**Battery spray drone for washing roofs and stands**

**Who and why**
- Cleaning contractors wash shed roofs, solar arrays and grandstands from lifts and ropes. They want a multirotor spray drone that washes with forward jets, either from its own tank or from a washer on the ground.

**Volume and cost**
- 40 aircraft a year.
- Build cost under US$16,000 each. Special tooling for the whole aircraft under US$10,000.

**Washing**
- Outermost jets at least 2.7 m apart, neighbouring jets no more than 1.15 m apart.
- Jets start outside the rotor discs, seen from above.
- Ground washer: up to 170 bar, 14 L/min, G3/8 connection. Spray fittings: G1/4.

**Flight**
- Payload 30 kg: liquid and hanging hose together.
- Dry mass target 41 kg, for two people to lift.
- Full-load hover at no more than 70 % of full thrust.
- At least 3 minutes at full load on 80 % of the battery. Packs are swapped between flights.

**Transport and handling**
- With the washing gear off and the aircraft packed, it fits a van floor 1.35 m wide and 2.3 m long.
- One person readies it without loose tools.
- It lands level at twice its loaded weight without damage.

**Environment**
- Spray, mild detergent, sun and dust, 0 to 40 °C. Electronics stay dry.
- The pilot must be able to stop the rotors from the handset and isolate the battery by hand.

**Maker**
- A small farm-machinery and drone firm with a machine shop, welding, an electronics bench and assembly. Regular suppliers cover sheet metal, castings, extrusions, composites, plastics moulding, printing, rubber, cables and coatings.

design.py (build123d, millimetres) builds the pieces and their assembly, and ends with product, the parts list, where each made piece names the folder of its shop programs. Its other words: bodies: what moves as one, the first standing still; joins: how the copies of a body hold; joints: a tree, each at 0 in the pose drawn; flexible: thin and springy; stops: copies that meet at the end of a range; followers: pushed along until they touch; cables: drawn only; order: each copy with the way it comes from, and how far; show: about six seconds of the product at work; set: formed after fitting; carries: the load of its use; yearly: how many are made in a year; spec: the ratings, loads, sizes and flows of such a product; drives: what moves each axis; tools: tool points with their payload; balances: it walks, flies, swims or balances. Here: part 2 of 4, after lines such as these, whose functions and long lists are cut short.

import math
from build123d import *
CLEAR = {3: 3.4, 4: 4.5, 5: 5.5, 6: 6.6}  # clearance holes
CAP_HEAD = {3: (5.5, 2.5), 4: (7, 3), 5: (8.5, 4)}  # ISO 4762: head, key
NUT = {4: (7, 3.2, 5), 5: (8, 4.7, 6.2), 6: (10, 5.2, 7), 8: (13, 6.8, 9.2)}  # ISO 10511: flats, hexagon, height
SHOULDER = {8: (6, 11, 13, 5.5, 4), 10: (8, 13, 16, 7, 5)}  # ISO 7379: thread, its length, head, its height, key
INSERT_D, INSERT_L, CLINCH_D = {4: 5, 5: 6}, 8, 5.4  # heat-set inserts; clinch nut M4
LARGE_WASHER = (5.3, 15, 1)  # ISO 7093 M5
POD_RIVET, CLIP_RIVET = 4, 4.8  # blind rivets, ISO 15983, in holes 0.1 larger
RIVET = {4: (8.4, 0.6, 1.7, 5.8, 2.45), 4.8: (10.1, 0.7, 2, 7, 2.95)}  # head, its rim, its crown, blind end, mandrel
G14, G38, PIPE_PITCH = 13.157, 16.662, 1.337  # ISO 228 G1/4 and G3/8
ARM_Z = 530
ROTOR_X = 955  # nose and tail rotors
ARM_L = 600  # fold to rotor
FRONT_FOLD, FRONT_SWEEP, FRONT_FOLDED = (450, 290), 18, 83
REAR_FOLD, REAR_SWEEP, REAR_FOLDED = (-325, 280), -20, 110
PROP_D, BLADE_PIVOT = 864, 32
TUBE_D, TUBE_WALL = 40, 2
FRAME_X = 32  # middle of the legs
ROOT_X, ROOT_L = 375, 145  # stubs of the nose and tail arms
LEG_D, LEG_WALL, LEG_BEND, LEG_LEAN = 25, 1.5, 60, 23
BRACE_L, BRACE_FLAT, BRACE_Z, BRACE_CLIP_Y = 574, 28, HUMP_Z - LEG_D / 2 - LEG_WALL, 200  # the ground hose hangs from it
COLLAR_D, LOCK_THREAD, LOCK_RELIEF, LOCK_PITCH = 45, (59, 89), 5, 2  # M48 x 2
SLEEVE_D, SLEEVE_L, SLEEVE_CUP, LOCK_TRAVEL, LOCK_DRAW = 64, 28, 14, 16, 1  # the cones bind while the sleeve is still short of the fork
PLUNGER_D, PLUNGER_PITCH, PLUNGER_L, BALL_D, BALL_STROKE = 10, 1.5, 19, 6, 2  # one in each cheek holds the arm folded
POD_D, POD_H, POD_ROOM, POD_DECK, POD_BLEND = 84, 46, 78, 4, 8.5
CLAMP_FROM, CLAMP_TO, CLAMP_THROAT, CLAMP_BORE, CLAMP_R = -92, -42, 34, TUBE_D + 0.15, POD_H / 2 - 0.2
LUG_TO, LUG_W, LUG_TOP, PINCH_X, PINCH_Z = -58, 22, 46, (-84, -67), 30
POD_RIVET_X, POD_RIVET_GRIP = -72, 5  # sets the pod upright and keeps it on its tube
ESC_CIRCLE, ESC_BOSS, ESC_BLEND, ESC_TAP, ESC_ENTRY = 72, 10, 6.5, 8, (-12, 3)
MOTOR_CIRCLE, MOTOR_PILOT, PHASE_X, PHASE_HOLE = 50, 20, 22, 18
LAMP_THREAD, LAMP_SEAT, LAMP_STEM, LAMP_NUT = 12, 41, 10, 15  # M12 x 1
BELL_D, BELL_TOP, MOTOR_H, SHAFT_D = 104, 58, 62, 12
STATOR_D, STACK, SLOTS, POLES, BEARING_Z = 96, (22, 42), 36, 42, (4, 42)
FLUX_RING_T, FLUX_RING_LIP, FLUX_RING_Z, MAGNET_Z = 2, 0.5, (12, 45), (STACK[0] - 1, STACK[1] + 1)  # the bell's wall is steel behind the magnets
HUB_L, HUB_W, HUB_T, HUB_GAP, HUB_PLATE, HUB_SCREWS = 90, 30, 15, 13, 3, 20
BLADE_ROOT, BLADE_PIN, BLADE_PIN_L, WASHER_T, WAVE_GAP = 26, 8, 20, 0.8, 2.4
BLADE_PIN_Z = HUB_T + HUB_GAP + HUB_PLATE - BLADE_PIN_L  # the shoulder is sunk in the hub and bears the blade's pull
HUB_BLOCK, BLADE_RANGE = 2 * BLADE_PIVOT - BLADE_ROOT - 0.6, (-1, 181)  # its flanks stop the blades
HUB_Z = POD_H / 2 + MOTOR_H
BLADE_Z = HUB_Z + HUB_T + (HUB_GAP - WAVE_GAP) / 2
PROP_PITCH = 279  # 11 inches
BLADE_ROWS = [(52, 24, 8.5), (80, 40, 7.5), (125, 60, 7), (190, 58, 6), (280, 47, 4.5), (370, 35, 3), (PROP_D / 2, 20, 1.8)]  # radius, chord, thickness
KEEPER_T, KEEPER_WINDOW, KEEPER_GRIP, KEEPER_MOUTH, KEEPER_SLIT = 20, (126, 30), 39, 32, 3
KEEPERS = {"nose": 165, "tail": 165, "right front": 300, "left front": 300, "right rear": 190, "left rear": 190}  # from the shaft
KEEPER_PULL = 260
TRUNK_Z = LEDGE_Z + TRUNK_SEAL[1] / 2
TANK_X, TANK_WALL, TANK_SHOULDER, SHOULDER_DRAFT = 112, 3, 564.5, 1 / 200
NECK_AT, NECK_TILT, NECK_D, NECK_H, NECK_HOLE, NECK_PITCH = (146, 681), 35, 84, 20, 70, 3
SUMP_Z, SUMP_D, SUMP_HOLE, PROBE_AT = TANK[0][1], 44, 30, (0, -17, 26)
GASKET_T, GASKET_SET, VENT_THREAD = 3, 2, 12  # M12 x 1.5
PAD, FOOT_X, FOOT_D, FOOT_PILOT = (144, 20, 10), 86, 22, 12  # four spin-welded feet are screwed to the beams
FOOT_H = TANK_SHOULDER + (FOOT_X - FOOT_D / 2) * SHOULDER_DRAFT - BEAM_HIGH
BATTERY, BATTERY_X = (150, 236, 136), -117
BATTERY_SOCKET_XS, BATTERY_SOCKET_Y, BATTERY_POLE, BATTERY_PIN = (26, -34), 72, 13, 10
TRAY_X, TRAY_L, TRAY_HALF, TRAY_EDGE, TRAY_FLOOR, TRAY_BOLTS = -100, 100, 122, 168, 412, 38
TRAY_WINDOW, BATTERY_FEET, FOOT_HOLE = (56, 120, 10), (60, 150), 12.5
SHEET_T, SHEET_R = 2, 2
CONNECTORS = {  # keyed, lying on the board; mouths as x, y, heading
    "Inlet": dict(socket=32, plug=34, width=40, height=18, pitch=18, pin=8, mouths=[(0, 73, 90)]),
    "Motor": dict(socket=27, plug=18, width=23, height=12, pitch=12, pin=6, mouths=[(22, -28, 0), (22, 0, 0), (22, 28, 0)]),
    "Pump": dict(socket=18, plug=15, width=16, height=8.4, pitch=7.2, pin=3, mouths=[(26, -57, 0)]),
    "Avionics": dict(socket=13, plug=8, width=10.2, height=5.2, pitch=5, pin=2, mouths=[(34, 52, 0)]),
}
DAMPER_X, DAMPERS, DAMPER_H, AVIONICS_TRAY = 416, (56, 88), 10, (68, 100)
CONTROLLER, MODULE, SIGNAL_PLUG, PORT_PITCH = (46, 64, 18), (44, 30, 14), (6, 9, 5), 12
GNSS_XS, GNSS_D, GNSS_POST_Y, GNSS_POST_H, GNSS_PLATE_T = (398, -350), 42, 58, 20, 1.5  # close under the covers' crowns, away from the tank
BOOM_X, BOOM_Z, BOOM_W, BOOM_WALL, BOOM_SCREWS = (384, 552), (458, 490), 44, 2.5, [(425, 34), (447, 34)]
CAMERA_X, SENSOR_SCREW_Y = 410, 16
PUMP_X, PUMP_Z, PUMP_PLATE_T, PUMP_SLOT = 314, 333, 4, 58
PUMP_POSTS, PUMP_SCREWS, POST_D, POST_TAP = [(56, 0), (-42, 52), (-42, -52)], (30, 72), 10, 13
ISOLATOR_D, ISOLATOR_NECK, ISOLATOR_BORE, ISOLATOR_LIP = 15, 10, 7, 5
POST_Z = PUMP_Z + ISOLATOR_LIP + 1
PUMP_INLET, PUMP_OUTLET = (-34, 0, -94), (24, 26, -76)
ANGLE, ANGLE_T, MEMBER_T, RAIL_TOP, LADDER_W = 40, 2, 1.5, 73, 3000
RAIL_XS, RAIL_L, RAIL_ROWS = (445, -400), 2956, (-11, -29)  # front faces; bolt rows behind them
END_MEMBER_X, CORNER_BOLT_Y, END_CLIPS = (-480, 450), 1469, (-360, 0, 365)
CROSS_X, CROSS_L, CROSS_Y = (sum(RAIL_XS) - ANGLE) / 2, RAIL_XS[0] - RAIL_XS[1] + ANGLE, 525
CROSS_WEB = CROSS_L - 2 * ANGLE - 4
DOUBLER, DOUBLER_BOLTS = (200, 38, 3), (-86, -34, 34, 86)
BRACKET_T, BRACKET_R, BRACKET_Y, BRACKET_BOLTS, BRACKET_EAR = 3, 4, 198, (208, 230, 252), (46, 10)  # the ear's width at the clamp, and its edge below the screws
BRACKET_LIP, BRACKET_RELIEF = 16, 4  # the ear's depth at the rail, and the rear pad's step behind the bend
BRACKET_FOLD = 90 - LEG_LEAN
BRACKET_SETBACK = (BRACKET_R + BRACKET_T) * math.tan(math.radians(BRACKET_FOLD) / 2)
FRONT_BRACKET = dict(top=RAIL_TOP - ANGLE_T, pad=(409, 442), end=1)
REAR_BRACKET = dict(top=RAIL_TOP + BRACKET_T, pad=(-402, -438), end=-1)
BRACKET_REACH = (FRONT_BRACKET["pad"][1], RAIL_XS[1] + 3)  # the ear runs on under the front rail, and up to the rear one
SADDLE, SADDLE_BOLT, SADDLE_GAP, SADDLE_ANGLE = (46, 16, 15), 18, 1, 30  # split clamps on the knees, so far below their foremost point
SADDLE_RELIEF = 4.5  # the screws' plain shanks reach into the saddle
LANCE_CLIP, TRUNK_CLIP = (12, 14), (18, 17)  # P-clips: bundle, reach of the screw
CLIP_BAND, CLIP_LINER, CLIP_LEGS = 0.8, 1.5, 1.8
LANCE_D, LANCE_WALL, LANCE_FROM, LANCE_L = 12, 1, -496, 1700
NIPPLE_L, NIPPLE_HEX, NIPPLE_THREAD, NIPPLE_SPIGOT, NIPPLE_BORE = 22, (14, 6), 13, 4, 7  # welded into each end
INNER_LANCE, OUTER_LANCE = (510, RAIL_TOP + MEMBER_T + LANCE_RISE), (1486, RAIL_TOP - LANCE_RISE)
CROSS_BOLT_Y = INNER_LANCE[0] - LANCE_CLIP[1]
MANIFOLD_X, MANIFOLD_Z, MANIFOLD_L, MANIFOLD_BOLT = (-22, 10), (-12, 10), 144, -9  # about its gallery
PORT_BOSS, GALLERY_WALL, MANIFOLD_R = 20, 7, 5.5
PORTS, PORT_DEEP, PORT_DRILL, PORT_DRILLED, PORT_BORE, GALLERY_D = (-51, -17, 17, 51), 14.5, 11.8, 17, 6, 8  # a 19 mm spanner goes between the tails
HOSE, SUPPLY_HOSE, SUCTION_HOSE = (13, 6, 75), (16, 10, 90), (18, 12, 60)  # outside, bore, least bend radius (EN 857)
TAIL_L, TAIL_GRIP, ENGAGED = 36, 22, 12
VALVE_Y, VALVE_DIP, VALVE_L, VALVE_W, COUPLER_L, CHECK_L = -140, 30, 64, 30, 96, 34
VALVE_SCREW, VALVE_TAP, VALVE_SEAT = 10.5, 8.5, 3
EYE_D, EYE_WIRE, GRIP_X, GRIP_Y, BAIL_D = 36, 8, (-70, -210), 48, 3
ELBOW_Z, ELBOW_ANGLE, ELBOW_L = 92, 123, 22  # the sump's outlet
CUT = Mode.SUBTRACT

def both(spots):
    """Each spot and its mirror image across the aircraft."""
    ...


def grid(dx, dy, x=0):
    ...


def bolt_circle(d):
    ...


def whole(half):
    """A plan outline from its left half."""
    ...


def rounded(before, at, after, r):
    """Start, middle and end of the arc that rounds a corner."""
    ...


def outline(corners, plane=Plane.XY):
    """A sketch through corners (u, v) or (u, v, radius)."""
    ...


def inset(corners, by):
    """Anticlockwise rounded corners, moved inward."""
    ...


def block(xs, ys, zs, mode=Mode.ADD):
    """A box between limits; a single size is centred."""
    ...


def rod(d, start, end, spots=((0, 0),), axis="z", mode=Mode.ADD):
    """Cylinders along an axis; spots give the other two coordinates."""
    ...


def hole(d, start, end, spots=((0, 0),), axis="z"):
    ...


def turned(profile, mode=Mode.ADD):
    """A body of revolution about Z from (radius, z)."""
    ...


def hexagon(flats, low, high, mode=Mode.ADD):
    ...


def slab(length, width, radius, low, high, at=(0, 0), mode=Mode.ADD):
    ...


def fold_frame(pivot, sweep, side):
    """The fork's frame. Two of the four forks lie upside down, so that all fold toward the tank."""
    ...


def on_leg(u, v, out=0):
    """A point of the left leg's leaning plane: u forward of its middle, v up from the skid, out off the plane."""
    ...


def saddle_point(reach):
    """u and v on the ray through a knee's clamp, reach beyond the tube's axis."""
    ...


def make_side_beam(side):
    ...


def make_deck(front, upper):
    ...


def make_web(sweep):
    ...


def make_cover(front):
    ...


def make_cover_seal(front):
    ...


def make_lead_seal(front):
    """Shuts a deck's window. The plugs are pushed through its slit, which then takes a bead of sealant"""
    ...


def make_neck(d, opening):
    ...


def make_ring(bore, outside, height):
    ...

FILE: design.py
def make_tank_foot():
    """Its pilot runs in the tank's wall while it is spun on; the insert's hole is blind."""
    with BuildPart() as foot:
        rod(FOOT_D, 0, FOOT_H)
        rod(FOOT_PILOT - 0.2, FOOT_H, FOOT_H + TANK_WALL)
        hole(INSERT_D[5], 0, INSERT_L + 2)
    return foot.part


def make_tank_pad():
    with BuildPart() as pad:
        slab(*PAD[:2], 3, 0, PAD[2])
    return pad.part


# Ladder and lances

def rail_holes():
    stations = [side * y for y in (CORNER_BOLT_Y, CROSS_BOLT_Y, *BRACKET_BOLTS) for side in (-1, 1)] + list(DOUBLER_BOLTS)
    return [(x, y) for y in sorted(stations) for x in RAIL_ROWS]


def make_rail():
    with BuildPart() as rail:
        block((-ANGLE, 0), RAIL_L, (-ANGLE_T, 0))
        block((-ANGLE_T, 0), RAIL_L, (-ANGLE, 0))
        hole(CLEAR[5], -ANGLE_T, 0, rail_holes())
    return rail.part


def end_member_holes(side):
    corners = [(x + row, side * (CORNER_BOLT_Y - LADDER_W / 2)) for x in RAIL_XS for row in RAIL_ROWS]
    return sorted(corners + [(x, side * (OUTER_LANCE[0] - LANCE_CLIP[1] - LADDER_W / 2)) for x in END_CLIPS])


def make_end_member(side):
    with BuildPart() as member:
        block(END_MEMBER_X, (-ANGLE, 0), (-MEMBER_T, 0))
        block(END_MEMBER_X, (-MEMBER_T, 0), (-ANGLE, 0))
        hole(CLEAR[5], -MEMBER_T, 0, end_member_holes(1))
        if side < 0:
            mirror(about=Plane.XZ, mode=Mode.REPLACE)
    return member.part


def cross_member_holes():
    return [(x, CROSS_BOLT_Y - CROSS_Y) for x in (0, *(x + row - CROSS_X for x in RAIL_XS for row in RAIL_ROWS))]


def make_cross_member():
    t = r = MEMBER_T
    with BuildPart() as member:
        extrude(outline([(0, -ANGLE), (0, 0, r + t), (-ANGLE, 0), (-ANGLE, -t), (-t, -t, r), (-t, -ANGLE)], Plane.YZ), CROSS_WEB / 2, both=True)
        block(CROSS_L, (-ANGLE, -3 * t), (-t, 0))  # the ends lie on the rails
        hole(CLEAR[5], -t, 0, cross_member_holes())
    return member.part


def make_rail_doubler():
    with BuildPart() as doubler:
        slab(DOUBLER[1], DOUBLER[0], 4, 0, DOUBLER[2], (-ANGLE / 2, 0))
        hole(CLEAR[5], 0, DOUBLER[2], [(x, y) for x in RAIL_ROWS for y in DOUBLER_BOLTS])
    return doubler.part


def bracket_heel(top):
    """v at which the clamp's inner face would meet the pad's top."""
    return (top - on_leg(0, 0, -SADDLE[2]).Z) / math.cos(math.radians(LEG_LEAN))


def bracket_holes(end):
    return [(RAIL_XS[end < 0] + row, y) for row in RAIL_ROWS for y in BRACKET_BOLTS]


def bracket_ear(top, end):
    """x and v of the ear's two screws, and of its three lower corners."""
    width, edge = BRACKET_EAR
    screws = [(FRAME_X + end * u, v) for u, v in (saddle_point(-SADDLE_BOLT), saddle_point(SADDLE_BOLT))]
    middle = FRAME_X + end * saddle_point(0)[0]
    at_clamp = [(middle + k * end * width / 2, v - edge - 3 * k) for k, (_, v) in zip((-1, 1), screws)]
    return screws, at_clamp + [(BRACKET_REACH[end < 0], bracket_root(top) - BRACKET_LIP)]


def bracket_root(top):
    """v at which the ear leaves the bend."""
    return bracket_heel(top) - BRACKET_SETBACK


def bracket_plan(top, pad, end):
    """The pad's corners, from one end of the bend round to the other."""
    (near, _), _, (far, _) = bracket_ear(top, end)[1]
    bend = on_leg(0, bracket_heel(top), -SADDLE[2]).Y - BRACKET_SETBACK
    relief = [(pad[1], bend - BRACKET_RELIEF, 4), (far, bend - BRACKET_RELIEF, 3.5)] if end < 0 else []
    return [(near, bend), (near, bend - 16, 8), (pad[0], BRACKET_Y, 20), (pad[1], BRACKET_Y, 4), *relief, (far, bend)]


def make_skid_bracket(side, top, pad, end):
    """A pad on the rail, and an ear that leans with the leg, carries its clamp and stiffens the pad as far as the rail."""
    t, outer, (screws, corners), plan = BRACKET_T, -SADDLE[2], bracket_ear(top, end), bracket_plan(top, pad, end)
    (near, bend), (far, _), root = plan[0], plan[-1], bracket_root(top)
    leaning = Plane(on_leg(-FRAME_X, 0, outer), (1, 0, 0), on_leg(0, 0) - on_leg(0, 0, 1))
    with BuildPart() as bracket:
        extrude(outline(plan, Plane.XY.offset(top)), t, dir=(0, 0, -1))
        revolve(outline([(near, top - t), (far, top - t), (far, top), (near, top)], Plane.XZ.offset(-bend)), Axis((0, bend, top - t - BRACKET_R), (-1, 0, 0)), BRACKET_FOLD)
        with BuildSketch(leaning):
            add(outline([(near, root), *[(*corner, 5) for corner in corners], (far, root)]))
            with Locations(*screws):
                Circle(CLEAR[5] / 2, mode=CUT)
        extrude(amount=t, dir=leaning.z_dir)
        hole(CLEAR[5], top - t, top, bracket_holes(end))
        if side < 0:
            mirror(about=Plane.XZ, mode=Mode.REPLACE)
    return bracket.part


def make_clamp_half(screw_hole):
    """Its seat follows the knee's bend, so that it can neither turn on the tube nor slide straight along it."""
    length, width, height = SADDLE
    with BuildPart() as clamp:
        block(length, width, (SADDLE_GAP / 2, height))
        with Locations(Pos(-LEG_BEND, 0) * Rot(0, 0, 90)):
            Torus(LEG_BEND, LEG_D / 2, mode=CUT)
        for d, deep in ((screw_hole, height), (CLEAR[5], SADDLE_RELIEF)):
            hole(d, 0, deep, [(-SADDLE_BOLT, 0), (SADDLE_BOLT, 0)])
    return clamp.part


def make_lance():
    with BuildPart() as lance:
        rod(LANCE_D, NIPPLE_L, LANCE_L - NIPPLE_L, axis="x")
        hole(LANCE_D - 2 * LANCE_WALL, 0, LANCE_L, axis="x")
    return lance.part


NIPPLE_PILOT, NIPPLE_RELIEF = LANCE_D - 2 * LANCE_WALL - 0.2, 11


def make_lance_nipple():
    flats, thick = NIPPLE_HEX
    with BuildPart() as nipple:
        turned([(0, 0), (G14 / 2 - 1, 0), (G14 / 2, -1), (G14 / 2, -NIPPLE_THREAD), (0, -NIPPLE_THREAD)])
        rod(NIPPLE_RELIEF, thick - NIPPLE_L, -NIPPLE_THREAD)
        hexagon(flats, -NIPPLE_L, thick - NIPPLE_L)
        rod(NIPPLE_PILOT, -NIPPLE_L - NIPPLE_SPIGOT, -NIPPLE_L)
        hole(NIPPLE_BORE, -NIPPLE_L - NIPPLE_SPIGOT, 0)
    return nipple.part


def manifold_plan():
    """A boss for each port along the gallery; the bolts stand between the outer pairs."""
    (rear, front), half, boss, r = MANIFOLD_X, MANIFOLD_L / 2, PORT_BOSS / 2, MANIFOLD_R
    inner, outer, seat = *PORTS[2:], MANIFOLD_BOLT - 5
    return outline(whole([(-GALLERY_WALL, inner - boss, r), (rear, inner - boss, 1), (rear, inner + boss, 1), (seat, inner + boss, r), (seat, outer - boss, r), (rear, outer - boss, 1), (rear, outer + boss, 1),
                          (-front, outer + boss, r), (-front, half, 1), (front, half, 1), (front, outer, r), (GALLERY_WALL, outer - 6, r)]))


def make_manifold():
    rear, half = MANIFOLD_X[0], MANIFOLD_L / 2
    with BuildPart() as manifold:
        extrude(Pos(0, 0, MANIFOLD_Z[0]) * manifold_plan(), MANIFOLD_Z[1] - MANIFOLD_Z[0], dir=(0, 0, 1))
        hole(GALLERY_D, -half, half, axis="y")
        for d, deep in ((G14, PORT_DEEP), (PORT_DRILL, PORT_DRILLED)):  # G1/4 ports
            hole(d, rear, rear + deep, [(y, 0) for y in PORTS], "x")
            hole(d, half - deep, half, axis="y")
            hole(d, -half, deep - half, axis="y")
        hole(PORT_BORE, rear, 0, [(y, 0) for y in PORTS], "x")
        hole(CLEAR[5], *MANIFOLD_Z, [(MANIFOLD_BOLT, y) for y in DOUBLER_BOLTS[1:3]])
    return manifold.part


# Pieces of one family

def make_left_side_beam():
    return make_side_beam(1)


def make_right_side_beam():
    return make_side_beam(-1)


def make_front_web():
    return make_web(FRONT_SWEEP)


def make_rear_web():
    return make_web(REAR_SWEEP)


def make_front_upper_deck():
    return make_deck(front=True, upper=True)


def make_front_lower_deck():
    return make_deck(front=True, upper=False)


def make_rear_upper_deck():
    return make_deck(front=False, upper=True)


def make_rear_lower_deck():
    return make_deck(front=False, upper=False)


def make_nose_cover():
    return make_cover(front=True)


def make_tail_cover():
    return make_cover(front=False)


def make_nose_cover_seal():
    return make_cover_seal(front=True)


def make_tail_cover_seal():
    return make_cover_seal(front=False)


def make_front_lead_seal():
    return make_lead_seal(front=True)


def make_rear_lead_seal():
    return make_lead_seal(front=False)


def make_filler_neck():
    return make_neck(NECK_D, NECK_HOLE)


def make_sump_neck():
    return make_neck(SUMP_D, SUMP_HOLE)


def make_left_end_member():
    return make_end_member(1)


def make_right_end_member():
    return make_end_member(-1)


def make_leg_clamp():
    return make_clamp_half(CLEAR[5])


def make_leg_saddle():
    """Tapped, so that the clamp stays set on its leg when the ladder is taken off."""
    return make_clamp_half(5)


def make_left_front_bracket():
    return make_skid_bracket(1, **FRONT_BRACKET)


def make_left_rear_bracket():
    return make_skid_bracket(1, **REAR_BRACKET)


def make_right_front_bracket():
    return make_skid_bracket(-1, **FRONT_BRACKET)


def make_right_rear_bracket():
    return make_skid_bracket(-1, **REAR_BRACKET)


# Bought: standard parts

def make_cap_screw(d, length):
    head, key = CAP_HEAD[d]
    with BuildPart() as screw:
        turned([(0, -length), (0.38 * d, -length), (d / 2, 0.12 * d - length), (d / 2, 0), (head / 2, 0), (head / 2, 0.9 * d), (0.45 * head, d), (0, d)])
        hexagon(key, 0.45 * d, d, CUT)
    return screw.part


def make_hex_bolt(length):
    with BuildPart() as bolt:
        rod(5, -length, 0)
        chamfer(bolt.edges().group_by(Axis.Z)[0], 0.6)
        hexagon(8, 0, 3.5)
    return bolt.part


def make_locknut(d):
    flats, body, height = NUT[d]
    with BuildPart() as nut:
        hexagon(flats, 0, body)
        turned([(0, body), (0.47 * flats, body), (0.4 * flats, height), (0, height)])
        hole(d, 0, height)
    return nut.part


def make_tapping_screw():
    with BuildPart() as screw:
        turned([(0, -9.5), (0.3, -9.5), (1.45, -7.2), (1.45, 0), (2.75, 0), (2.75, 1.4), (1.8, 2.4), (0, 2.4)])
        block(3, 0.7, (1.1, 2.4), CUT)
        block(0.7, 3, (1.1, 2.4), CUT)
    return screw.part


def make_shoulder_screw(d, length):
    m, tip, head, high, key = SHOULDER[d]
    r, neck, top = d / 2 - 0.02, m / 2 - 0.8, length + high
    with BuildPart() as screw:
        turned([(0, -tip), (m / 2 - 0.6, -tip), (m / 2, 0.6 - tip), (m / 2, -2.5), (neck, -2.5), (neck, 0), (r, 0), (r, length), (head / 2, length), (head / 2, top - 0.5), (head / 2 - 0.5, top), (0, top)])
        hexagon(key, top - 0.6 * high, top, CUT)
    return screw.part


def make_drag_screw():
    with BuildPart() as screw:
        turned([(0, 0), (1, 0), (1, 1), (1.6, 1), (2, 1.4), (2, 5.6), (1.6, 6), (0, 6)])
        hexagon(2, 3.5, 6, CUT)
    return screw.part


def make_gnss_post():
    flats, stud, undercut = 5.5, 6, 0.75
    with BuildPart() as post:
        rod(1.18 * flats, 0, GNSS_POST_H)
        chamfer(post.edges().filter_by(GeomType.CIRCLE), 0.08 * flats)
        with BuildSketch():
            RegularPolygon(flats / 2, 6, major_radius=False, rotation=30)
        extrude(amount=GNSS_POST_H, mode=Mode.INTERSECT)
        hole(3, GNSS_POST_H - stud, GNSS_POST_H)
        rod(2.35, -undercut, 0)
        rod(3, -stud, -undercut)
        chamfer(post.edges().group_by(Axis.Z)[0], 0.3)
    return post.part


def make_rivet_body(d, grip):
    """As set."""
    head, rim, crown, bulb, mandrel = RIVET[d]
    with BuildPart() as body:
        with BuildSketch(Plane.XZ):
            with BuildLine():
                Polyline((head / 2, rim), (head / 2, 0), (d / 2, 0), (d / 2, -grip))
                Spline((d / 2, -grip), (bulb / 2, -grip - 0.4 * d), (0.54 * d, -grip - d), tangents=((1, 0), (-0.2, -1)))
                Polyline((0.54 * d, -grip - d), (mandrel / 2, -grip - d), (mandrel / 2, crown))
                ThreePointArc((mandrel / 2, crown), (0.32 * head, rim + 0.72 * (crown - rim)), (head / 2, rim))
            make_face()
        revolve(axis=Axis.Z)
    return body.part


def make_rivet_mandrel(d, grip):
    _, _, crown, _, stem = RIVET[d]
    with BuildPart() as mandrel:
        rod(stem, -grip - d, 0.3 * crown)
        rod(0.92 * d, -grip - 1.4 * d, -grip - d)
        fillet(mandrel.edges().group_by(Axis.Z)[0], d / 4)
    return mandrel.part


def make_plunger_body():
    """Its nose is at the origin and looks down; the spring inside is left out"""
    with BuildPart() as body:
        rod(PLUNGER_D, 0, PLUNGER_L)
        chamfer(body.edges().filter_by(GeomType.CIRCLE), 0.8)
        hole(BALL_D - 0.4, 0, 1)
        hole(BALL_D + 0.1, 0.1, BALL_D)
        block(1.6, PLUNGER_D, (PLUNGER_L - 2, PLUNGER_L), CUT)
    return body.part


def make_plunger_ball():
    with BuildPart() as ball:
        Sphere(BALL_D / 2)
    return ball.part


def make_wave_washer():
    """Three turns crest to crest between flat ends, drawn 0.2 into its seat; square waves"""
    t, height = 0.25, WAVE_GAP + 0.2
    rise = (height - t) / 3
    with BuildPart() as spring:
        add(make_ring(9, 13, height))
        for turn in range(3):
            with Locations((0, 0, t + turn * rise)):
                with PolarLocations(5, 3, 60 * turn):
                    Box(6, 8, rise - t, align=(Align.CENTER, Align.CENTER, Align.MIN), mode=CUT)
    return spring.part


def make_eye_bolt():
    with BuildPart() as eye:
        turned([(0, -35), (2.4, -35), (3, -34.4), (3, 0), (10, 0), (10, 2.7), (3, 6), (0, 6)])
        with Locations(Pos(0, 0, EYE_D / 2 + 1) * Rot(90, 0, 0)):
            Torus((EYE_D - EYE_WIRE) / 2, EYE_WIRE / 2)
    return eye.part


def make_saddle_washer():
    """About the axis of its tube, which lies along Y."""
    with BuildPart() as washer:
        rod(16, LEG_D / 2 - 4, LEG_D / 2 + VALVE_SEAT)
        hole(LEG_D, -LEG_D, LEG_D, axis="y")
        hole(CLEAR[5], 0, LEG_D)
    return washer.part


def make_isolator():
    """One of a pair, which meet in the plate's hole."""
    r, neck, bore, low = ISOLATOR_D / 2, ISOLATOR_NECK / 2, ISOLATOR_BORE / 2, -PUMP_PLATE_T / 2
    with BuildPart() as isolator:
        turned([(bore, low), (neck, low), (neck, 0), (r, 0), (r, ISOLATOR_LIP, 1.5), (bore, ISOLATOR_LIP)])
    return isolator.part


def make_isolator_sleeve():
    """It is shorter than its bushes, which the screw so squeezes."""
    with BuildPart() as sleeve:
        rod(ISOLATOR_BORE, 1 - PUMP_PLATE_T - ISOLATOR_LIP, ISOLATOR_LIP)
        rod(ISOLATOR_D, ISOLATOR_LIP, POST_Z - PUMP_Z)
        hole(LARGE_WASHER[0], -ISOLATOR_D, ISOLATOR_D)
    return sleeve.part


def make_clinch_nut():
    with BuildPart() as nut:
        turned([(2, -0.9), (CLINCH_D / 2, -0.9), (CLINCH_D / 2, 0), (3.95, 0), (3.95, 2), (2, 2)])
    return nut.part


def make_damper():
    with BuildPart() as damper:
        turned([(0, 0), (5, 0), (5, 1), (3, DAMPER_H / 2, 6), (5, DAMPER_H - 1), (5, DAMPER_H), (0, DAMPER_H)])
        rod(4, -10, DAMPER_H + 10)
    return damper.part


def make_grommet(d):
    r, lip = d / 2, 2.5
    with BuildPart() as grommet:
        turned([(r - lip, -4), (r + lip, -4, 1), (r + lip, -2), (r, -2), (r, 0), (r + lip, 0), (r + lip, 2, 1), (r - lip, 2)])
    return grommet.part


def make_clip_band(bundle, reach):
    t, end = CLIP_BAND, reach + 6
    r, bend = bundle / 2 + CLIP_LINER + t / 2, 1.5 + t / 2
    centre, upper = r + t / 2, CLIP_LEGS - t / 2
    fall = math.degrees(math.asin((centre - upper - bend) / (r + bend)))
    x = (r + bend) * math.cos(math.radians(fall))
    with BuildPart() as band:
        with BuildLine(Plane.XZ) as path:
            Line((end, t / 2), (0, t / 2))
            CenterArc((0, centre), r, -90, -270 - fall)
            CenterArc((x, upper + bend), bend, 180 - fall, 90 + fall)
            Line((x, upper), (end, upper))
        with BuildSketch(Plane((end, 0, t / 2), (0, 1, 0), (-1, 0, 0))):
            Rectangle(12, t)
        sweep(path=path.line)
        hole(5.3, -1, 3, [(reach, 0)])
        fillet(band.edges().filter_by(Axis.Z).group_by(Axis.X)[-1], 4.8)
    return band.part


def make_clip_liner(bundle):
    with BuildPart() as liner:
        with BuildSketch(Plane.YZ):
            with Locations((0, CLIP_LINER / 2)):
                Rectangle(14.4, CLIP_LINER + 2 * CLIP_BAND)
            with Locations((0, CLIP_BAND / 2)):
                Rectangle(12.1, CLIP_BAND + 0.1, mode=CUT)
            with Locations((0, -0.5)):
                Rectangle(8, 1.2, mode=CUT)
        revolve(axis=Axis((0, 0, bundle / 2 + CLIP_LINER + CLIP_BAND), (0, 1, 0)), revolution_arc=290)
        split(bisect_by=Plane.XY)
    return liner.part


# Bought: propulsion

def make_arm_tube(length, bolts):
    with BuildPart() as tube:
        rod(TUBE_D, 0, length, axis="x")
        hole(TUBE_D - 2 * TUBE_WALL, 0, length, axis="x")
        hole(CLEAR[5], -TUBE_D, TUBE_D, [(x, 0) for x in bolts])
        hole(POD_RIVET + 0.1, -TUBE_D, 0, [(length - CLAMP_TO + POD_RIVET_X, 0)])  # drilled in the same jig
    return tube.part


def make_motor_stator():
    with BuildPart() as stator:
        with BuildSketch(Plane.XY.offset(STACK[0])):  # laminations
            Circle(35)
            with PolarLocations(STATOR_D / 2 - 7, SLOTS):
                Rectangle(14, 3.4)
            Circle(30, mode=CUT)
        extrude(amount=STACK[1] - STACK[0])
        pilot = MOTOR_PILOT / 2 - 0.03
        turned([(0, -3), (pilot - 0.5, -3), (pilot, -2.5), (pilot, 0), (42, 0), (50, 6), (50, 10), (18, 10), (18, 30), (31, 30), (31, 34), (18, 34), (18, 50), (12, 50), (12, 1), (0, 1)])
        for z in BEARING_Z:
            hole(28, z, z + 8)
        hole(4, 0, 8, bolt_circle(MOTOR_CIRCLE))
    return stator.part


def make_motor_winding():
    with BuildPart() as winding:
        turned([(35.2, STACK[0] - 4, 3), (46, STACK[0] - 4, 3), (46, STACK[1] + 4, 3), (35.2, STACK[1] + 4, 3)])
        with BuildSketch(Plane.XY.offset(STACK[0])):
            with PolarLocations(STATOR_D / 2 - 7, SLOTS):
                Rectangle(14, 3.4)
        extrude(amount=STACK[1] - STACK[0], mode=CUT)
    return winding.part


def make_motor_bearing():
    with BuildPart() as bearing:  # 6001-2RS
        turned([(6, 0), (8.5, 0), (8.5, 0.5), (11.5, 0.5), (11.5, 0), (14, 0), (14, 8), (11.5, 8), (11.5, 7.5), (8.5, 7.5), (8.5, 8), (6, 8)])
    return bearing.part


def make_motor_rotor():
    r, shaft, spigot = BELL_D / 2, SHAFT_D / 2 - 0.02, BELL_D / 2 - FLUX_RING_LIP
    with BuildPart() as rotor:
        turned([(0, 2), (8, 2), (8, 3.95), (shaft, 3.95), (shaft, 50), (8, 50), (8, 52), (20, 52), (20, BELL_TOP - 3), (r - 7, BELL_TOP - 3), (r - 1.5, BELL_TOP - 8),
                (r - 1.5, MAGNET_Z[1]), (spigot, MAGNET_Z[1]), (spigot, FLUX_RING_Z[1]), (r, FLUX_RING_Z[1]),
                (r, BELL_TOP - 6), (r - 6, BELL_TOP), (24, BELL_TOP), (20, MOTOR_H), (shaft, MOTOR_H), (shaft, MOTOR_H + 4), (shaft - 0.6, MOTOR_H + 5), (0, MOTOR_H + 5)])
        hole(4, MOTOR_H - 10, MOTOR_H, grid(HUB_SCREWS, HUB_SCREWS))
        with Locations((0, 0, BELL_TOP - 11)):  # cooling slots
            with PolarLocations(r, 12, 15):
                Box(8, 16, 3, mode=CUT)
    return rotor.part


def make_motor_flux_ring():
    """It is bonded on the bell's spigot, and closes the flux from magnet to magnet."""
    r, (low, high) = BELL_D / 2, FLUX_RING_Z
    lip, seat = r - FLUX_RING_LIP, r - FLUX_RING_T
    with BuildPart() as ring:
        turned([(lip, low), (r, low), (r, high), (lip, high), (lip, MAGNET_Z[1]), (seat, MAGNET_Z[1]), (seat, MAGNET_Z[0]), (lip, MAGNET_Z[0])])
    return ring.part


def make_motor_magnets():
    """Drawn as one ring"""
    with BuildPart() as magnets:
        with BuildSketch(Plane.XY.offset(MAGNET_Z[0])):
            Circle(BELL_D / 2 - FLUX_RING_T)
            Circle(STATOR_D / 2 + 0.5, mode=CUT)
            with PolarLocations(STATOR_D / 2, POLES):
                Rectangle(3, 1.2, mode=CUT)
        extrude(amount=MAGNET_Z[1] - MAGNET_Z[0])
    return magnets.part


def make_speed_controller():
    with BuildPart() as esc:
        turned([(0, -16), (POD_D / 2 - 6, -16), (POD_D / 2, -4), (POD_D / 2, 0), (28, 0), (28, 12), (0, 12)])
        with Locations((0, 0, -10)):  # fins
            with GridLocations(0, 8, 1, 9):
                Box(POD_D, 5, 12, mode=CUT)
        block(ESC_ENTRY, 20, (12, POD_H / 2 + 11))  # potted lead entry
        hole(9, -16, -4, bolt_circle(ESC_CIRCLE))
        hole(CLEAR[3], -4, 0, bolt_circle(ESC_CIRCLE))
    return esc.part


def make_status_lamp():
    with BuildPart() as lamp:
        turned([(0, -LAMP_STEM), (LAMP_THREAD / 2, -LAMP_STEM), (LAMP_THREAD / 2, 0), (18, 0), (16, 15, 7), (0, 15)])
    return lamp.part


def make_blade(spin):
    """Along X from its pivot; spin 1 leads toward Y."""
    thick = HUB_GAP - 2 * WASHER_T - WAVE_GAP
    with BuildPart() as blade:
        for k, (radius, chord, deep) in enumerate(BLADE_ROWS):
            twist = math.degrees(math.atan(PROP_PITCH / (2 * math.pi * radius))) * min(k / 2, 1)
            with BuildSketch(Plane.YZ.offset(radius - BLADE_PIVOT).rotated((twist, 0, 0))):
                with BuildLine():
                    foil = [(-0.5, 0.06), (-0.15, 0.42), (0.22, 0.55), (0.44, 0.3), (0.5, 0), (0.44, -0.26), (0.22, -0.4), (-0.15, -0.28), (-0.5, -0.12)]
                    edge = Spline(*[(u * chord, v * deep) for u, v in foil])
                    Line(edge @ 1, edge @ 0)
                make_face()
        loft()
        with BuildSketch():
            with Locations((7, 0)):
                SlotCenterToCenter(14, BLADE_ROOT)
            with Locations((12, 0)):
                Rectangle(22, BLADE_ROOT)
        extrude(amount=thick / 2, both=True)
        hole(BLADE_PIN + 0.2, -thick, thick)
        if spin < 0:
            mirror(about=Plane.XZ, mode=Mode.REPLACE)
    return blade.part

# Bought: electrics

def make_battery():
    (length, width, height), mouth, z = BATTERY, BATTERY_SOCKET_Y, TRUNK_Z - TRAY_FLOOR
    with BuildPart() as battery:
        slab(length, width, 12, 0, height)
        chamfer(battery.edges().group_by(Axis.Z)[-1], 3)
        rod(FOOT_HOLE - 0.5, -2, 0, grid(*BATTERY_FEET, TRAY_X - BATTERY_X))
        for x in BATTERY_SOCKET_XS:
            block((x - 27, x + 27), (mouth - 34, mouth), (height, z + 12))
            block((x - 21, x + 21), (mouth - 18, mouth), (z - 8, z + 8), CUT)
            block((x - 1.5, x + 1.5), (mouth - 18, mouth), (z + 5, z + 8))  # key
            hole(BATTERY_PIN, mouth - 30, mouth, [(x + pole * BATTERY_POLE, z) for pole in (-1, 1)], "y")
        block(130, 14, (height, height + 34))  # handle, over the centre of mass
        block(106, 14, (height, height + 25), CUT)
    return battery.part


def make_battery_plug():
    with BuildPart() as plug:
        block((0, 18), 42.04, 16.04)
        block((0, 18), 3.4, (4.8, 9), CUT)
        block((-30, 0), 46, 22)
        with Locations(*both([(0, BATTERY_POLE)])):
            add(make_battery_contact(), mode=CUT)
    return plug.part


def make_battery_contact():
    with BuildPart() as contact:
        rod(BATTERY_PIN + 2, -30, -20, axis="x")
        rod(BATTERY_PIN + 0.04, -20, 29, axis="x")
        rod(BATTERY_PIN + 3, -8, -4, axis="x")
    return contact.part


def make_battery_strap():
    (length, _, height), x = BATTERY, TRAY_X - BATTERY_X
    loop = [(x + TRAY_L / 2, -SHEET_T, 0), (length / 2, 0, 0), (length / 2, height - 3, 0), (length / 2 - 3, height, 0),
            (3 - length / 2, height, 0), (-length / 2, height - 3, 0), (-length / 2, 0, 0), (x - TRAY_L / 2, -SHEET_T, 0)]
    with BuildPart() as strap:
        extrude(outline(inset(loop, -1.5), Plane.XZ), 10, both=True)
        extrude(outline(loop, Plane.XZ), 10, both=True, mode=CUT)
    return strap.part


def keyed(name, x, wall=0):
    """A connector's section; its bevelled side keys the plug."""
    half, height = CONNECTORS[name]["width"] / 2, CONNECTORS[name]["height"]
    bevel = height / 4
    corners = [(half, 0), (half, height), (bevel - half, height), (-half, height - bevel), (-half, bevel), (bevel - half, 0)]
    return outline(inset([(*corner, 0) for corner in corners], wall), Plane.YZ.offset(x))


def make_socket(name):
    c = CONNECTORS[name]
    with BuildPart() as socket:
        extrude(keyed(name, 0), c["socket"], dir=(-1, 0, 0))
        extrude(keyed(name, 0, 0.8), c["socket"] / 2, dir=(-1, 0, 0), mode=CUT)
        rod(c["pin"] - 0.3, -4, 1, both([(-c["socket"] * 2 / 3, c["pitch"] / 2)]))
    return socket.part


def make_plug(name, blank=False):
    with BuildPart() as plug:
        extrude(keyed(name, 0), 3 if blank else CONNECTORS[name]["plug"], dir=(1, 0, 0))
        extrude(keyed(name, 0, 0.78), CONNECTORS[name]["socket"] / 2, dir=(-1, 0, 0))
    return plug.part


# Signal sockets, Z outward: the controller's by row and column, a module's by its place on the top
CONTROLLER_PORTS = {(row, k): Pos(-CONTROLLER[0] / 2, k * PORT_PITCH, z) * Rot(0, -90, 0) for row, z in (("lower", 4.5), ("upper", 12.5)) for k in range(-2, 3)}
HUB_PORTS = {(u, v): Pos(u * PORT_PITCH, v * MODULE[1] / 4, MODULE[2]) for u in (-1, 0, 1) for v in (-1, 1)}
RADIO_PORTS, COAX_PORTS = [HUB_PORTS[1, 1], HUB_PORTS[1, -1]], [HUB_PORTS[0, 1], HUB_PORTS[-1, 1]]


def plug_nose(ports, grown=0, mode=CUT):
    """The keyed nose of a signal plug, or its socket."""
    u, v = SIGNAL_PLUG[0] / 2 - 0.8, SIGNAL_PLUG[1] / 2 - 0.8
    for port in ports:
        extrude(outline(inset([(-u, -v, 0), (u, -v, 0), (u, v - 1.5, 0), (u - 1.5, v, 0), (-u, v, 0)], -grown), Plane(port)), -SIGNAL_PLUG[2], mode=mode)


def make_signal_plug():
    with BuildPart() as plug:
        block(*SIGNAL_PLUG[:2], (0, SIGNAL_PLUG[2]))
        plug_nose([Pos()], 0.02, Mode.ADD)
    return plug.part


def make_coax_plug():
    with BuildPart() as plug:
        rod(4, 0, SIGNAL_PLUG[2])
        rod(2.44, -3, 0)
    return plug.part


def make_flight_controller():
    with BuildPart() as controller:
        slab(*CONTROLLER[:2], 3, 0, CONTROLLER[2])
        chamfer(controller.edges().group_by(Axis.Z)[-1], 1.5)
        plug_nose(CONTROLLER_PORTS.values())
    return controller.part


def make_module(ports=(), coax_ports=()):
    with BuildPart() as module:
        slab(*MODULE[:2], 3, 0, MODULE[2])
        chamfer(module.edges().group_by(Axis.Z)[-1], 1)
        plug_nose(ports)
        for port in coax_ports:  # MMCX
            hole(2.4, MODULE[2] - 3, MODULE[2], [point(port)[:2]])
    return module.part


def make_gnss_receiver():
    with BuildPart() as puck:
        turned([(0, 0), (GNSS_D / 2, 0), (GNSS_D / 2, 16, 7), (0, 16)])
    return puck.part


def make_aerial():
    with BuildPart() as aerial:
        turned([(0, -165), (4, -165, 3), (5, -22), (6, -20), (6, 0), (3.175, 0), (3.175, 10), (0, 10)])
    return aerial.part


def make_panel_nut(d, flats, height):
    with BuildPart() as nut:
        hexagon(flats, 0, height)
        hole(d, 0, height)
    return nut.part


def make_radar():
    with BuildPart() as radar:
        slab(BOOM_Z[1] - BOOM_Z[0], BOOM_W, 3, 0, 13)
        hole(3.2, 0, 13, both([(0, SENSOR_SCREW_Y)]))
        hole(7, 2.5, 13, both([(0, SENSOR_SCREW_Y)]))
    return radar.part


def make_camera():
    with BuildPart() as camera:
        with BuildSketch(Plane.YZ.offset(-10)):
            with Locations((0, -16)):
                SlotOverall(104, 32)
        extrude(amount=26)
        block((-22, -10), BOOM_W, (-2.5, 0))
        rod(20, 16, 24, [(0, -16)], "x")  # lens
        hole(14, 22, 24, [(0, -16)], "x")
        hole(22, 13, 16, [(-35, -16), (35, -16)], "x")
        hole(3.2, -2.5, 0, both([(-16, SENSOR_SCREW_Y)]))
    return camera.part


def make_camera_lamp():
    with BuildPart() as lens:
        turned([(0, 0), (11, 0), (11, 6, 3), (0, 6)])
    return lens.part


def make_level_sensor():
    with BuildPart() as sensor:
        turned([(0, -12), (3.5, -8), (5, -8), (5, 0), (6, 0), (6, 14), (0, 14)])
        hexagon(14, 0, 5)
        plug_nose([Pos(0, 0, 14)])
    return sensor.part


# Bought: pump and plumbing

def make_pump_motor():
    with BuildPart() as motor:
        turned([(0, -10), (28, -10), (28, 0), (46, 0), (46, 105, 8), (0, 105)])
        with Locations((0, 0, 54)):  # cooling ribs
            with PolarLocations(46, 20, 9):
                Box(7, 7, 76, mode=CUT)
        slab(74, 56, 10, -55, -10)  # crankcase
        hole(5, 0, 11, grid(*PUMP_SCREWS))
    return motor.part


def pump_inlet():
    return Pos(PUMP_INLET) * Rot(0, -135, 0)


def make_pump_head():
    with BuildPart() as head:
        extrude(outline([(-36, -55), (-36, -78), (-18, -96), (56, -96), (56, -55)], Plane.XZ), 20, both=True)
        rod(19, -27, 0, [(x, -76) for x in (-12, 12, 36)], "y")  # valve caps
        rod(22, 0, PUMP_OUTLET[1], [PUMP_OUTLET[::2]], "y")
        rod(20, 56, 86, [(0, -66)], "x")  # unloader
        rod(12.04, 86, 116, [(0, -66)], "x")
        with Locations(pump_inlet()):
            Cylinder(12, 20, align=(Align.CENTER, Align.CENTER, Align.MAX))
            Cylinder(G38 / 2, 2 * PORT_DEEP, mode=CUT)
        hole(G14, PUMP_OUTLET[1] - PORT_DEEP, PUMP_OUTLET[1], [PUMP_OUTLET[::2]], "y")
    return head.part


def make_unloader_knob():
    with BuildPart() as knob:
        turned([(0, 30), (6, 30), (6, 0), (14, 0), (14, 46, 3), (0, 46)])
        with PolarLocations(15.5, 8, 22.5):
            Cylinder(3, 100, mode=CUT)
    return knob.part


def make_flow_meter():
    with BuildPart() as meter:
        turned([(5, -ENGAGED), (G38 / 2, -ENGAGED), (G38 / 2, 0), (13, 0), (13, 16), (6, 16), (6, 16 + TAIL_GRIP), (5, 16 + TAIL_GRIP)])
        block(12, (10, 20), (2, 14))
    return meter.part


def sump_tail():
    return Pos(0, 0, ELBOW_Z) * Rot(0, ELBOW_ANGLE, 0) * Pos(0, 0, ELBOW_L)


def make_sump_strainer():
    """A cap for the sump's neck, with a mesh thimble inside and an elbow below; its union nut is drawn as one with it"""
    with BuildPart() as strainer:
        turned([(0, -45), (10, -45), (10, 0), (SUMP_D / 2, 0), (SUMP_D / 2, -14), (26, -14), (26, 6), (15, 12), (15, 40), (10, 44), (10, ELBOW_Z + 11, 8), (0, ELBOW_Z + 11)])
        with Locations(sump_tail()):
            Cylinder(7.5, ELBOW_L, align=(Align.CENTER, Align.CENTER, Align.MAX))
            Cylinder(SUCTION_HOSE[1] / 2, 2 * TAIL_GRIP)
            Cylinder(4.5, 2 * TAIL_GRIP, mode=CUT)
        hole(17, -43, 36)
        hole(13, 36, ELBOW_Z + 5)
        hole(4, -12, 12, [(0, z) for z in (-8, -16, -24, -32)], "x")
        rod(18, PROBE_AT[1], -10, [PROBE_AT[::2]], "y")  # a flat for the sensor's seal
        hole(10, PROBE_AT[1], 0, [PROBE_AT[::2]], "y")
    return strainer.part


def make_vent_plug():
    """A breather that lets air in and no water out; its rubber flap is left out"""
    with BuildPart() as vent:
        hexagon(17, 0, 3)
        turned([(0, -7), (VENT_THREAD / 2, -7), (VENT_THREAD / 2, 1), (8, 1), (8, 9, 2), (0, 9)])
        hole(6, -7, 7)
        for axis in "xy":
            hole(3, -9, 9, [(0, 5)], axis)
    return vent.part


def make_hose_tail(thread, hose):
    with BuildPart() as tail:
        rod(thread, -ENGAGED, 0)
        hexagon(19 if thread == G14 else 22, 0, 7)
        rod(hose[0] + 3.5, 7, TAIL_L)  # crimped ferrule
        hole(hose[0], TAIL_L - TAIL_GRIP, TAIL_L)
        hole(hose[1], -ENGAGED, TAIL_L)
    return tail.part


def make_swivel_tail():
    with BuildPart() as tail:
        hexagon(19, -ENGAGED - 1, 7)
        rod(HOSE[0] + 3.5, 7, TAIL_L)
        hole(G14, -ENGAGED - 1, 0)
        hole(HOSE[0], TAIL_L - TAIL_GRIP, TAIL_L)
        hole(HOSE[1], 0, TAIL_L)
    return tail.part


def make_inline_fitting(thread, length, flats):
    """A check valve or a swivel coupler: male below, female above."""
    with BuildPart() as fitting:
        rod(thread, -ENGAGED, 0)
        rod(flats - 1, 0, length)
        hexagon(flats, 0, 10)
        hexagon(flats, length - 12, length)
        hole(thread, length - PORT_DEEP, length)
        hole(GALLERY_D, -ENGAGED, length)
    return fitting.part


def make_nozzle_coupler():
    with BuildPart() as coupler:
        hexagon(17, -ENGAGED - 1, 2)
        turned([(0, 2), (8, 2), (8, 8), (10.5, 9), (10.5, 25), (9.5, 26), (0, 26)])
        hole(G14, -ENGAGED - 1, 0)
        hole(6, 0, 26)
        turned([(0, 12), (5.75, 12), (5.75, 18), (5.25, 18.5), (5.25, 20.5), (5.75, 21), (5.75, 26), (0, 26)], CUT)  # the ring of catches
    return coupler.part


def make_nozzle():
    with BuildPart() as nozzle:
        turned([(2.5, -14), (5.75, -14), (5.75, -8), (5.25, -7.5), (5.25, -5.5), (5.75, -5), (5.75, 0), (13, 0), (13, 15, 2), (6, 15), (5, 10), (0.4, 10), (0.4, 8), (2.5, 6)])
        block(30, 4, (11, 15), CUT)
    return nozzle.part


def make_valve_body():
    half = VALVE_L / 2
    with BuildPart() as body:
        block(36, VALVE_W, VALVE_W)
        with BuildSketch(Plane.YZ):
            RegularPolygon(12, 6, major_radius=False)
        extrude(amount=half, both=True)
        Sphere(9, mode=CUT)
        hole(GALLERY_D, -half, half, axis="x")
        hole(G38, half - PORT_DEEP, half, axis="x")
        hole(G38, -half, PORT_DEEP - half, axis="x")
        hole(7, 0, 15)
        rod(4, 15, 21, [(12, 9), (-9, -12)])  # the lever's stops
        hole(5, -VALVE_W / 2, VALVE_TAP - VALVE_W / 2, both([(0, VALVE_SCREW)]))
    return body.part


def make_valve_lever():
    with BuildPart() as lever:
        Sphere(8.97)
        rod(6.94, 0, 23)
        slab(84, 14, 6, 17, 20, (35, 0))
        hole(GALLERY_D, -10, 10, axis="x")
    return lever.part


def hose_bends(start, way, end):
    """Each corner of a hose's way with its neighbours, and the widest radius that they leave it. The way begins and ends with its reach from the fitting."""
    corners = [Vector(p) for p in (point(start, z=TAIL_GRIP + 2), point(start, z=TAIL_GRIP + way[0]), *way[1:-1], point(end, z=TAIL_GRIP + way[-1]), point(end, z=TAIL_GRIP + 2))]
    threes = list(zip(corners, corners[1:], corners[2:]))
    turns = [0, *(math.tan(math.radians((b - a).get_angle(c - b)) / 2) for a, b, c in threes), 0]
    room = [((b - a).length - 0.5) / (s + t) for a, b, s, t in zip(corners, corners[1:], turns, turns[1:])]
    return [(*three, min(pair)) for three, pair in zip(threes, zip(room, room[1:]))]


def make_hose(size, start, way, end):
    """From one fitting's frame to another's, in straights and arcs."""
    bends = hose_bends(start, way, end)
    assert min(r for *_, r in bends) >= size[2], "a hose is bent too tightly"
    with BuildPart() as hose:
        with BuildLine() as path:
            last = point(start)
            for bend in bends:
                arc = rounded(*bend)
                Line(last, arc[0])
                last = ThreePointArc(*arc) @ 1
            Line(last, point(end))
        with BuildSketch(Plane(start)):
            Circle(size[0] / 2)
            Circle(size[1] / 2, mode=CUT)
        sweep(path=path.line)
    return hose.part


def make_hose_grip():
    """A wire-mesh sleeve that tightens on the ground hose as it pulls, and its rope bail; the mesh is drawn as a tube"""
    z = SUPPLY_HOSE[0] / 2 + 1
    mouth, eye = Vector(GRIP_X[0] - 3, GRIP_Y, 2 * z + BAIL_D / 2 - 0.6), Vector(FRAME_X, 0, BRACE_Z - (LEG_D + EYE_D) / 2 - 1)
    along = (eye - mouth).normalized()
    length = (eye - mouth).length - EYE_D / 2 + EYE_WIRE + BAIL_D / 2
    with BuildPart() as grip:
        with BuildSketch(Plane(mouth + along * length / 2, along, along.cross(Vector(0, 0, 1).cross(along))), mode=Mode.PRIVATE) as loop:
            SlotOverall(length, EYE_WIRE + 2 * BAIL_D)
        bail = loop.sketch.wire()
        with BuildSketch(Plane(bail @ 0, z_dir=bail % 0)):
            Circle(BAIL_D / 2)
        sweep(path=bail)
        rod(SUPPLY_HOSE[0] + 0.6, *GRIP_X, [(GRIP_Y, z)], "x")
        rod(SUPPLY_HOSE[0] + 2, GRIP_X[0], GRIP_X[0] - 8, [(GRIP_Y, z)], "x")
        hole(SUPPLY_HOSE[0] - 0.4, *GRIP_X, [(GRIP_Y, z)], "x")
    return grip.part


def point(frame, x=0, y=0, z=0):
    return tuple((frame * Pos(x, y, z)).position)


def heading(frame, x=0, y=0, z=1):
    return tuple(round(v, 9) for v in (Vector(point(frame, x, y, z)) - frame.position).normalized())


# Where each copy goes, in the order of assembly

PLACES, BODIES, JOINS, ORDER = {}, {"frame": []}, [], []
JOINTS, STOPS, FOLLOWERS, DRIVES, CABLES = [], [], [], [], []
UP, DOWN, FORE, AFT, LEFT = (0, 0, 1), (0, 0, -1), (1, 0, 0), (-1, 0, 0), (0, 1, 0)
FLIP, TO_FORE, TO_AFT, TO_LEFT, TO_RIGHT = Rot(180, 0, 0), Rot(0, 90, 0), Rot(0, -90, 0), Rot(-90, 0, 0), Rot(90, 0, 0)
SIDES = {"right": -1, "left": 1}


def place(piece, where, body="frame"):
    PLACES.setdefault(piece, []).append(where)
    BODIES.setdefault(body, []).append(name := f"{piece}-{len(PLACES[piece])}")
    return name


def fit(steps, piece, places, way=UP, travel=30, body="frame"):
    """Places copies of a piece; each comes in along its own axis `way`."""
    names, lots = [], {}
    for where in places if isinstance(places, list) else [places]:
        names.append(place(piece, where, body))
        lots.setdefault(heading(where, *way), []).append(names[-1])
    steps += [{"put": lot, "from": direction, "travel": travel} for direction, lot in lots.items()]
    return names


def bring(steps, name, group, direction, travel):
    steps += [{"group": name, "steps": group}, {"put": ["@" + name], "from": direction, "travel": travel}]


def join(these, those, how):
    JOINS.extend([a, b, how] for a, b in zip(these, those * len(these)))


def at(spots, z, turn=Pos(), frame=Pos()):
    return [frame * Pos(x, y, z) * turn for x, y in spots]


def bolt(steps, screw, heads, grip, body="frame"):
    """M5 screws with locknuts. Those across a round tube act as pins and are only nipped up."""
    names = fit(steps, screw, heads, UP, grip + 15, body)
    fit(steps, "Locknut M5", [head * Pos(0, 0, -grip) * FLIP for head in heads], UP, 14, body)
    return names


def rivet(steps, piece, where, body="frame"):
    steps.append({"put": [name := place(piece, where, body), place(f"{piece} mandrel", where, body)], "from": heading(where), "travel": 30})
    return [name]


FOLDS = {f"{name} {row}": (fold_frame(pivot, sweep_angle, side), folded)
         for row, pivot, sweep_angle, folded in (("rear", REAR_FOLD, REAR_SWEEP, REAR_FOLDED), ("front", FRONT_FOLD, FRONT_SWEEP, FRONT_FOLDED)) for name, side in SIDES.items()}
ROOTS = {"nose": Pos(ROOT_X, 0, ARM_Z), "tail": Pos(-ROOT_X, 0, ARM_Z) * Rot(0, 0, 180)}
PODS = {arm: root * Pos(ROTOR_X - ROOT_X, 0) for arm, root in ROOTS.items()}
PODS |= {arm: fork * Rot(0, 0, folded) * Pos(ARM_L, 0) * (FLIP if heading(fork)[2] < 0 else Pos()) for arm, (fork, folded) in FOLDS.items()}
SPIN = {"nose": 1, "right front": -1, "right rear": 1, "tail": -1, "left rear": 1, "left front": -1}
OPEN = {f"{arm} fold": folded for arm, (_, folded) in FOLDS.items()}
LOCKED = {f"{arm} lock": 360 * LOCK_TRAVEL / LOCK_PITCH for arm in FOLDS}
SPREAD = {f"{arm} blade {k}": 90 for arm in PODS for k in "ab"}
PULLED_OFF, LAID_DOWN = {}, {}  # the keepers, before flight


def fit_pod(steps, arm, tube, body):
    pod, group, rotor = PODS[arm], [], f"{arm} rotor"
    motor = pod * Pos(0, 0, POD_H / 2)
    mount = fit(group, "Motor mount", pod, body=body)
    fit(group, "Status lamp", pod * Pos(LAMP_SEAT, 0) * TO_FORE, body=body)
    fit(group, "Lamp nut", pod * Pos(math.sqrt(POD_ROOM ** 2 - LAMP_NUT ** 2) / 2, 0) * TO_AFT, UP, 10, body)
    unit = [place("Motor stator", motor, body), place("Motor rotor", motor, rotor), place("Motor winding", motor, body), place("Motor flux ring", motor, rotor), place("Motor magnets", motor, rotor),
            *[place("Motor bearing", motor * Pos(0, 0, z), body) for z in BEARING_Z]]
    group.append({"put": unit, "from": UP, "travel": 40})
    fit(group, "Screw M4x10", at(bolt_circle(MOTOR_CIRCLE), -POD_DECK, FLIP, motor), UP, 55, body)
    fit(group, "Speed controller", pod * Pos(0, 0, -POD_H / 2), DOWN, 45, body)
    fit(group, "Screw M3x10", at(bolt_circle(ESC_CIRCLE), -POD_H / 2 - 4, FLIP, pod), body=body)
    bring(steps, f"{arm} pod", group, heading(pod, *FORE), 60)
    join(rivet(steps, "Pod rivet", pod * Pos(POD_RIVET_X, 0, -CLAMP_R) * FLIP, body), mount, "stake")
    fit(steps, "Screw M4x20", [pod * Pos(x, LUG_W / 2, PINCH_Z) * TO_LEFT for x in PINCH_X], body=body)
    join(mount, tube, "clamp")
    JOINTS.append({"name": rotor, "type": "hinge", "on": body, "moves": rotor, "at": point(motor, 0, 0, sum(STACK) / 2), "axis": (0, 0, SPIN[arm]), "after": OPEN | {f"{arm} blade {k}": 90 for k in "ab"}})
    DRIVES.append({"joint": rotor, "by": unit[:2], "rated": 7.5, "peak": 11.6, "speed": 3930 * 6})


def fit_propeller(arm):
    hub, group, rotor = PODS[arm] * Pos(0, 0, HUB_Z), [], f"{arm} rotor"
    pivots = both([(0, BLADE_PIVOT)])
    (centre,) = fit(group, "Propeller hub", hub, body=rotor)
    fit(group, "Blade washer", at(pivots, HUB_T, frame=hub), body=rotor)
    blades = [fit(group, "Blade CCW" if SPIN[arm] > 0 else "Blade CW", where, body=f"{arm} blade {k}")[0] for k, where in zip("ab", at(pivots, BLADE_Z - HUB_Z, Rot(0, 0, 180), hub))]
    washers = fit(group, "Blade washer", at(pivots, HUB_T + HUB_GAP - WAVE_GAP - WASHER_T, frame=hub), body=rotor)
    fit(group, "Wave washer", at(pivots, HUB_T + HUB_GAP - WAVE_GAP, frame=hub), body=rotor)
    fit(group, "Hub plate", hub * Pos(0, 0, HUB_T + HUB_GAP), body=rotor)
    fit(group, "Blade pin", at(pivots, BLADE_PIN_Z, frame=hub), UP, 40, rotor)
    bring(ORDER, f"{arm} propeller", group, UP, 30)
    fit(ORDER, "Screw M4x40", at(grid(HUB_SCREWS, HUB_SCREWS), HUB_T + HUB_GAP + HUB_PLATE, frame=hub), UP, 45, rotor)
    for k, (x, y), blade, washer in zip("ab", pivots, blades, washers):
        name = f"{arm} blade {k}"
        JOINTS.append({"name": name, "type": "hinge", "on": rotor, "moves": name, "at": point(PODS[arm], x, y, BLADE_Z), "axis": DOWN if y > 0 else UP, "range": BLADE_RANGE, "after": OPEN, "holds_by": [washer, blade]})
        STOPS.extend({"joint": name, "at": angle, "between": [blade, centre]} for angle in BLADE_RANGE)
    if arm in KEEPERS:  # a hand pulls it off and lays it on the ground
        outward = 1 if (heading(PODS[arm], *LEFT)[1] > 0) == ("left" in arm) else -1  # the left arms' pull off to the left, the others to the right
        keeper = PODS[arm] * Location(Plane((outward * KEEPER_T / 2 - KEEPERS[arm], 0, 0), (0, -outward, 0), (-outward, 0, 0)))
        fit(ORDER, "Blade keeper", keeper, AFT, 145, f"{arm} keeper")
        JOINTS.append({"name": f"{arm} keeper", "type": "turn-slide", "on": f"{arm} arm" if arm in FOLDS else "frame", "moves": f"{arm} keeper", "loose": True, "after": OPEN | {f"{arm} keeper.slide": KEEPER_PULL},
                       "at": point(PODS[arm], ARM_Z - KEEPER_T / 2 - KEEPERS[arm]), "axis": heading(keeper, *AFT), "range": {"slide": [0, KEEPER_PULL], "turn": sorted((0, -90 * outward))}})
        PULLED_OFF[f"{arm} keeper.slide"], LAID_DOWN[f"{arm} keeper.turn"] = KEEPER_PULL, -90 * outward
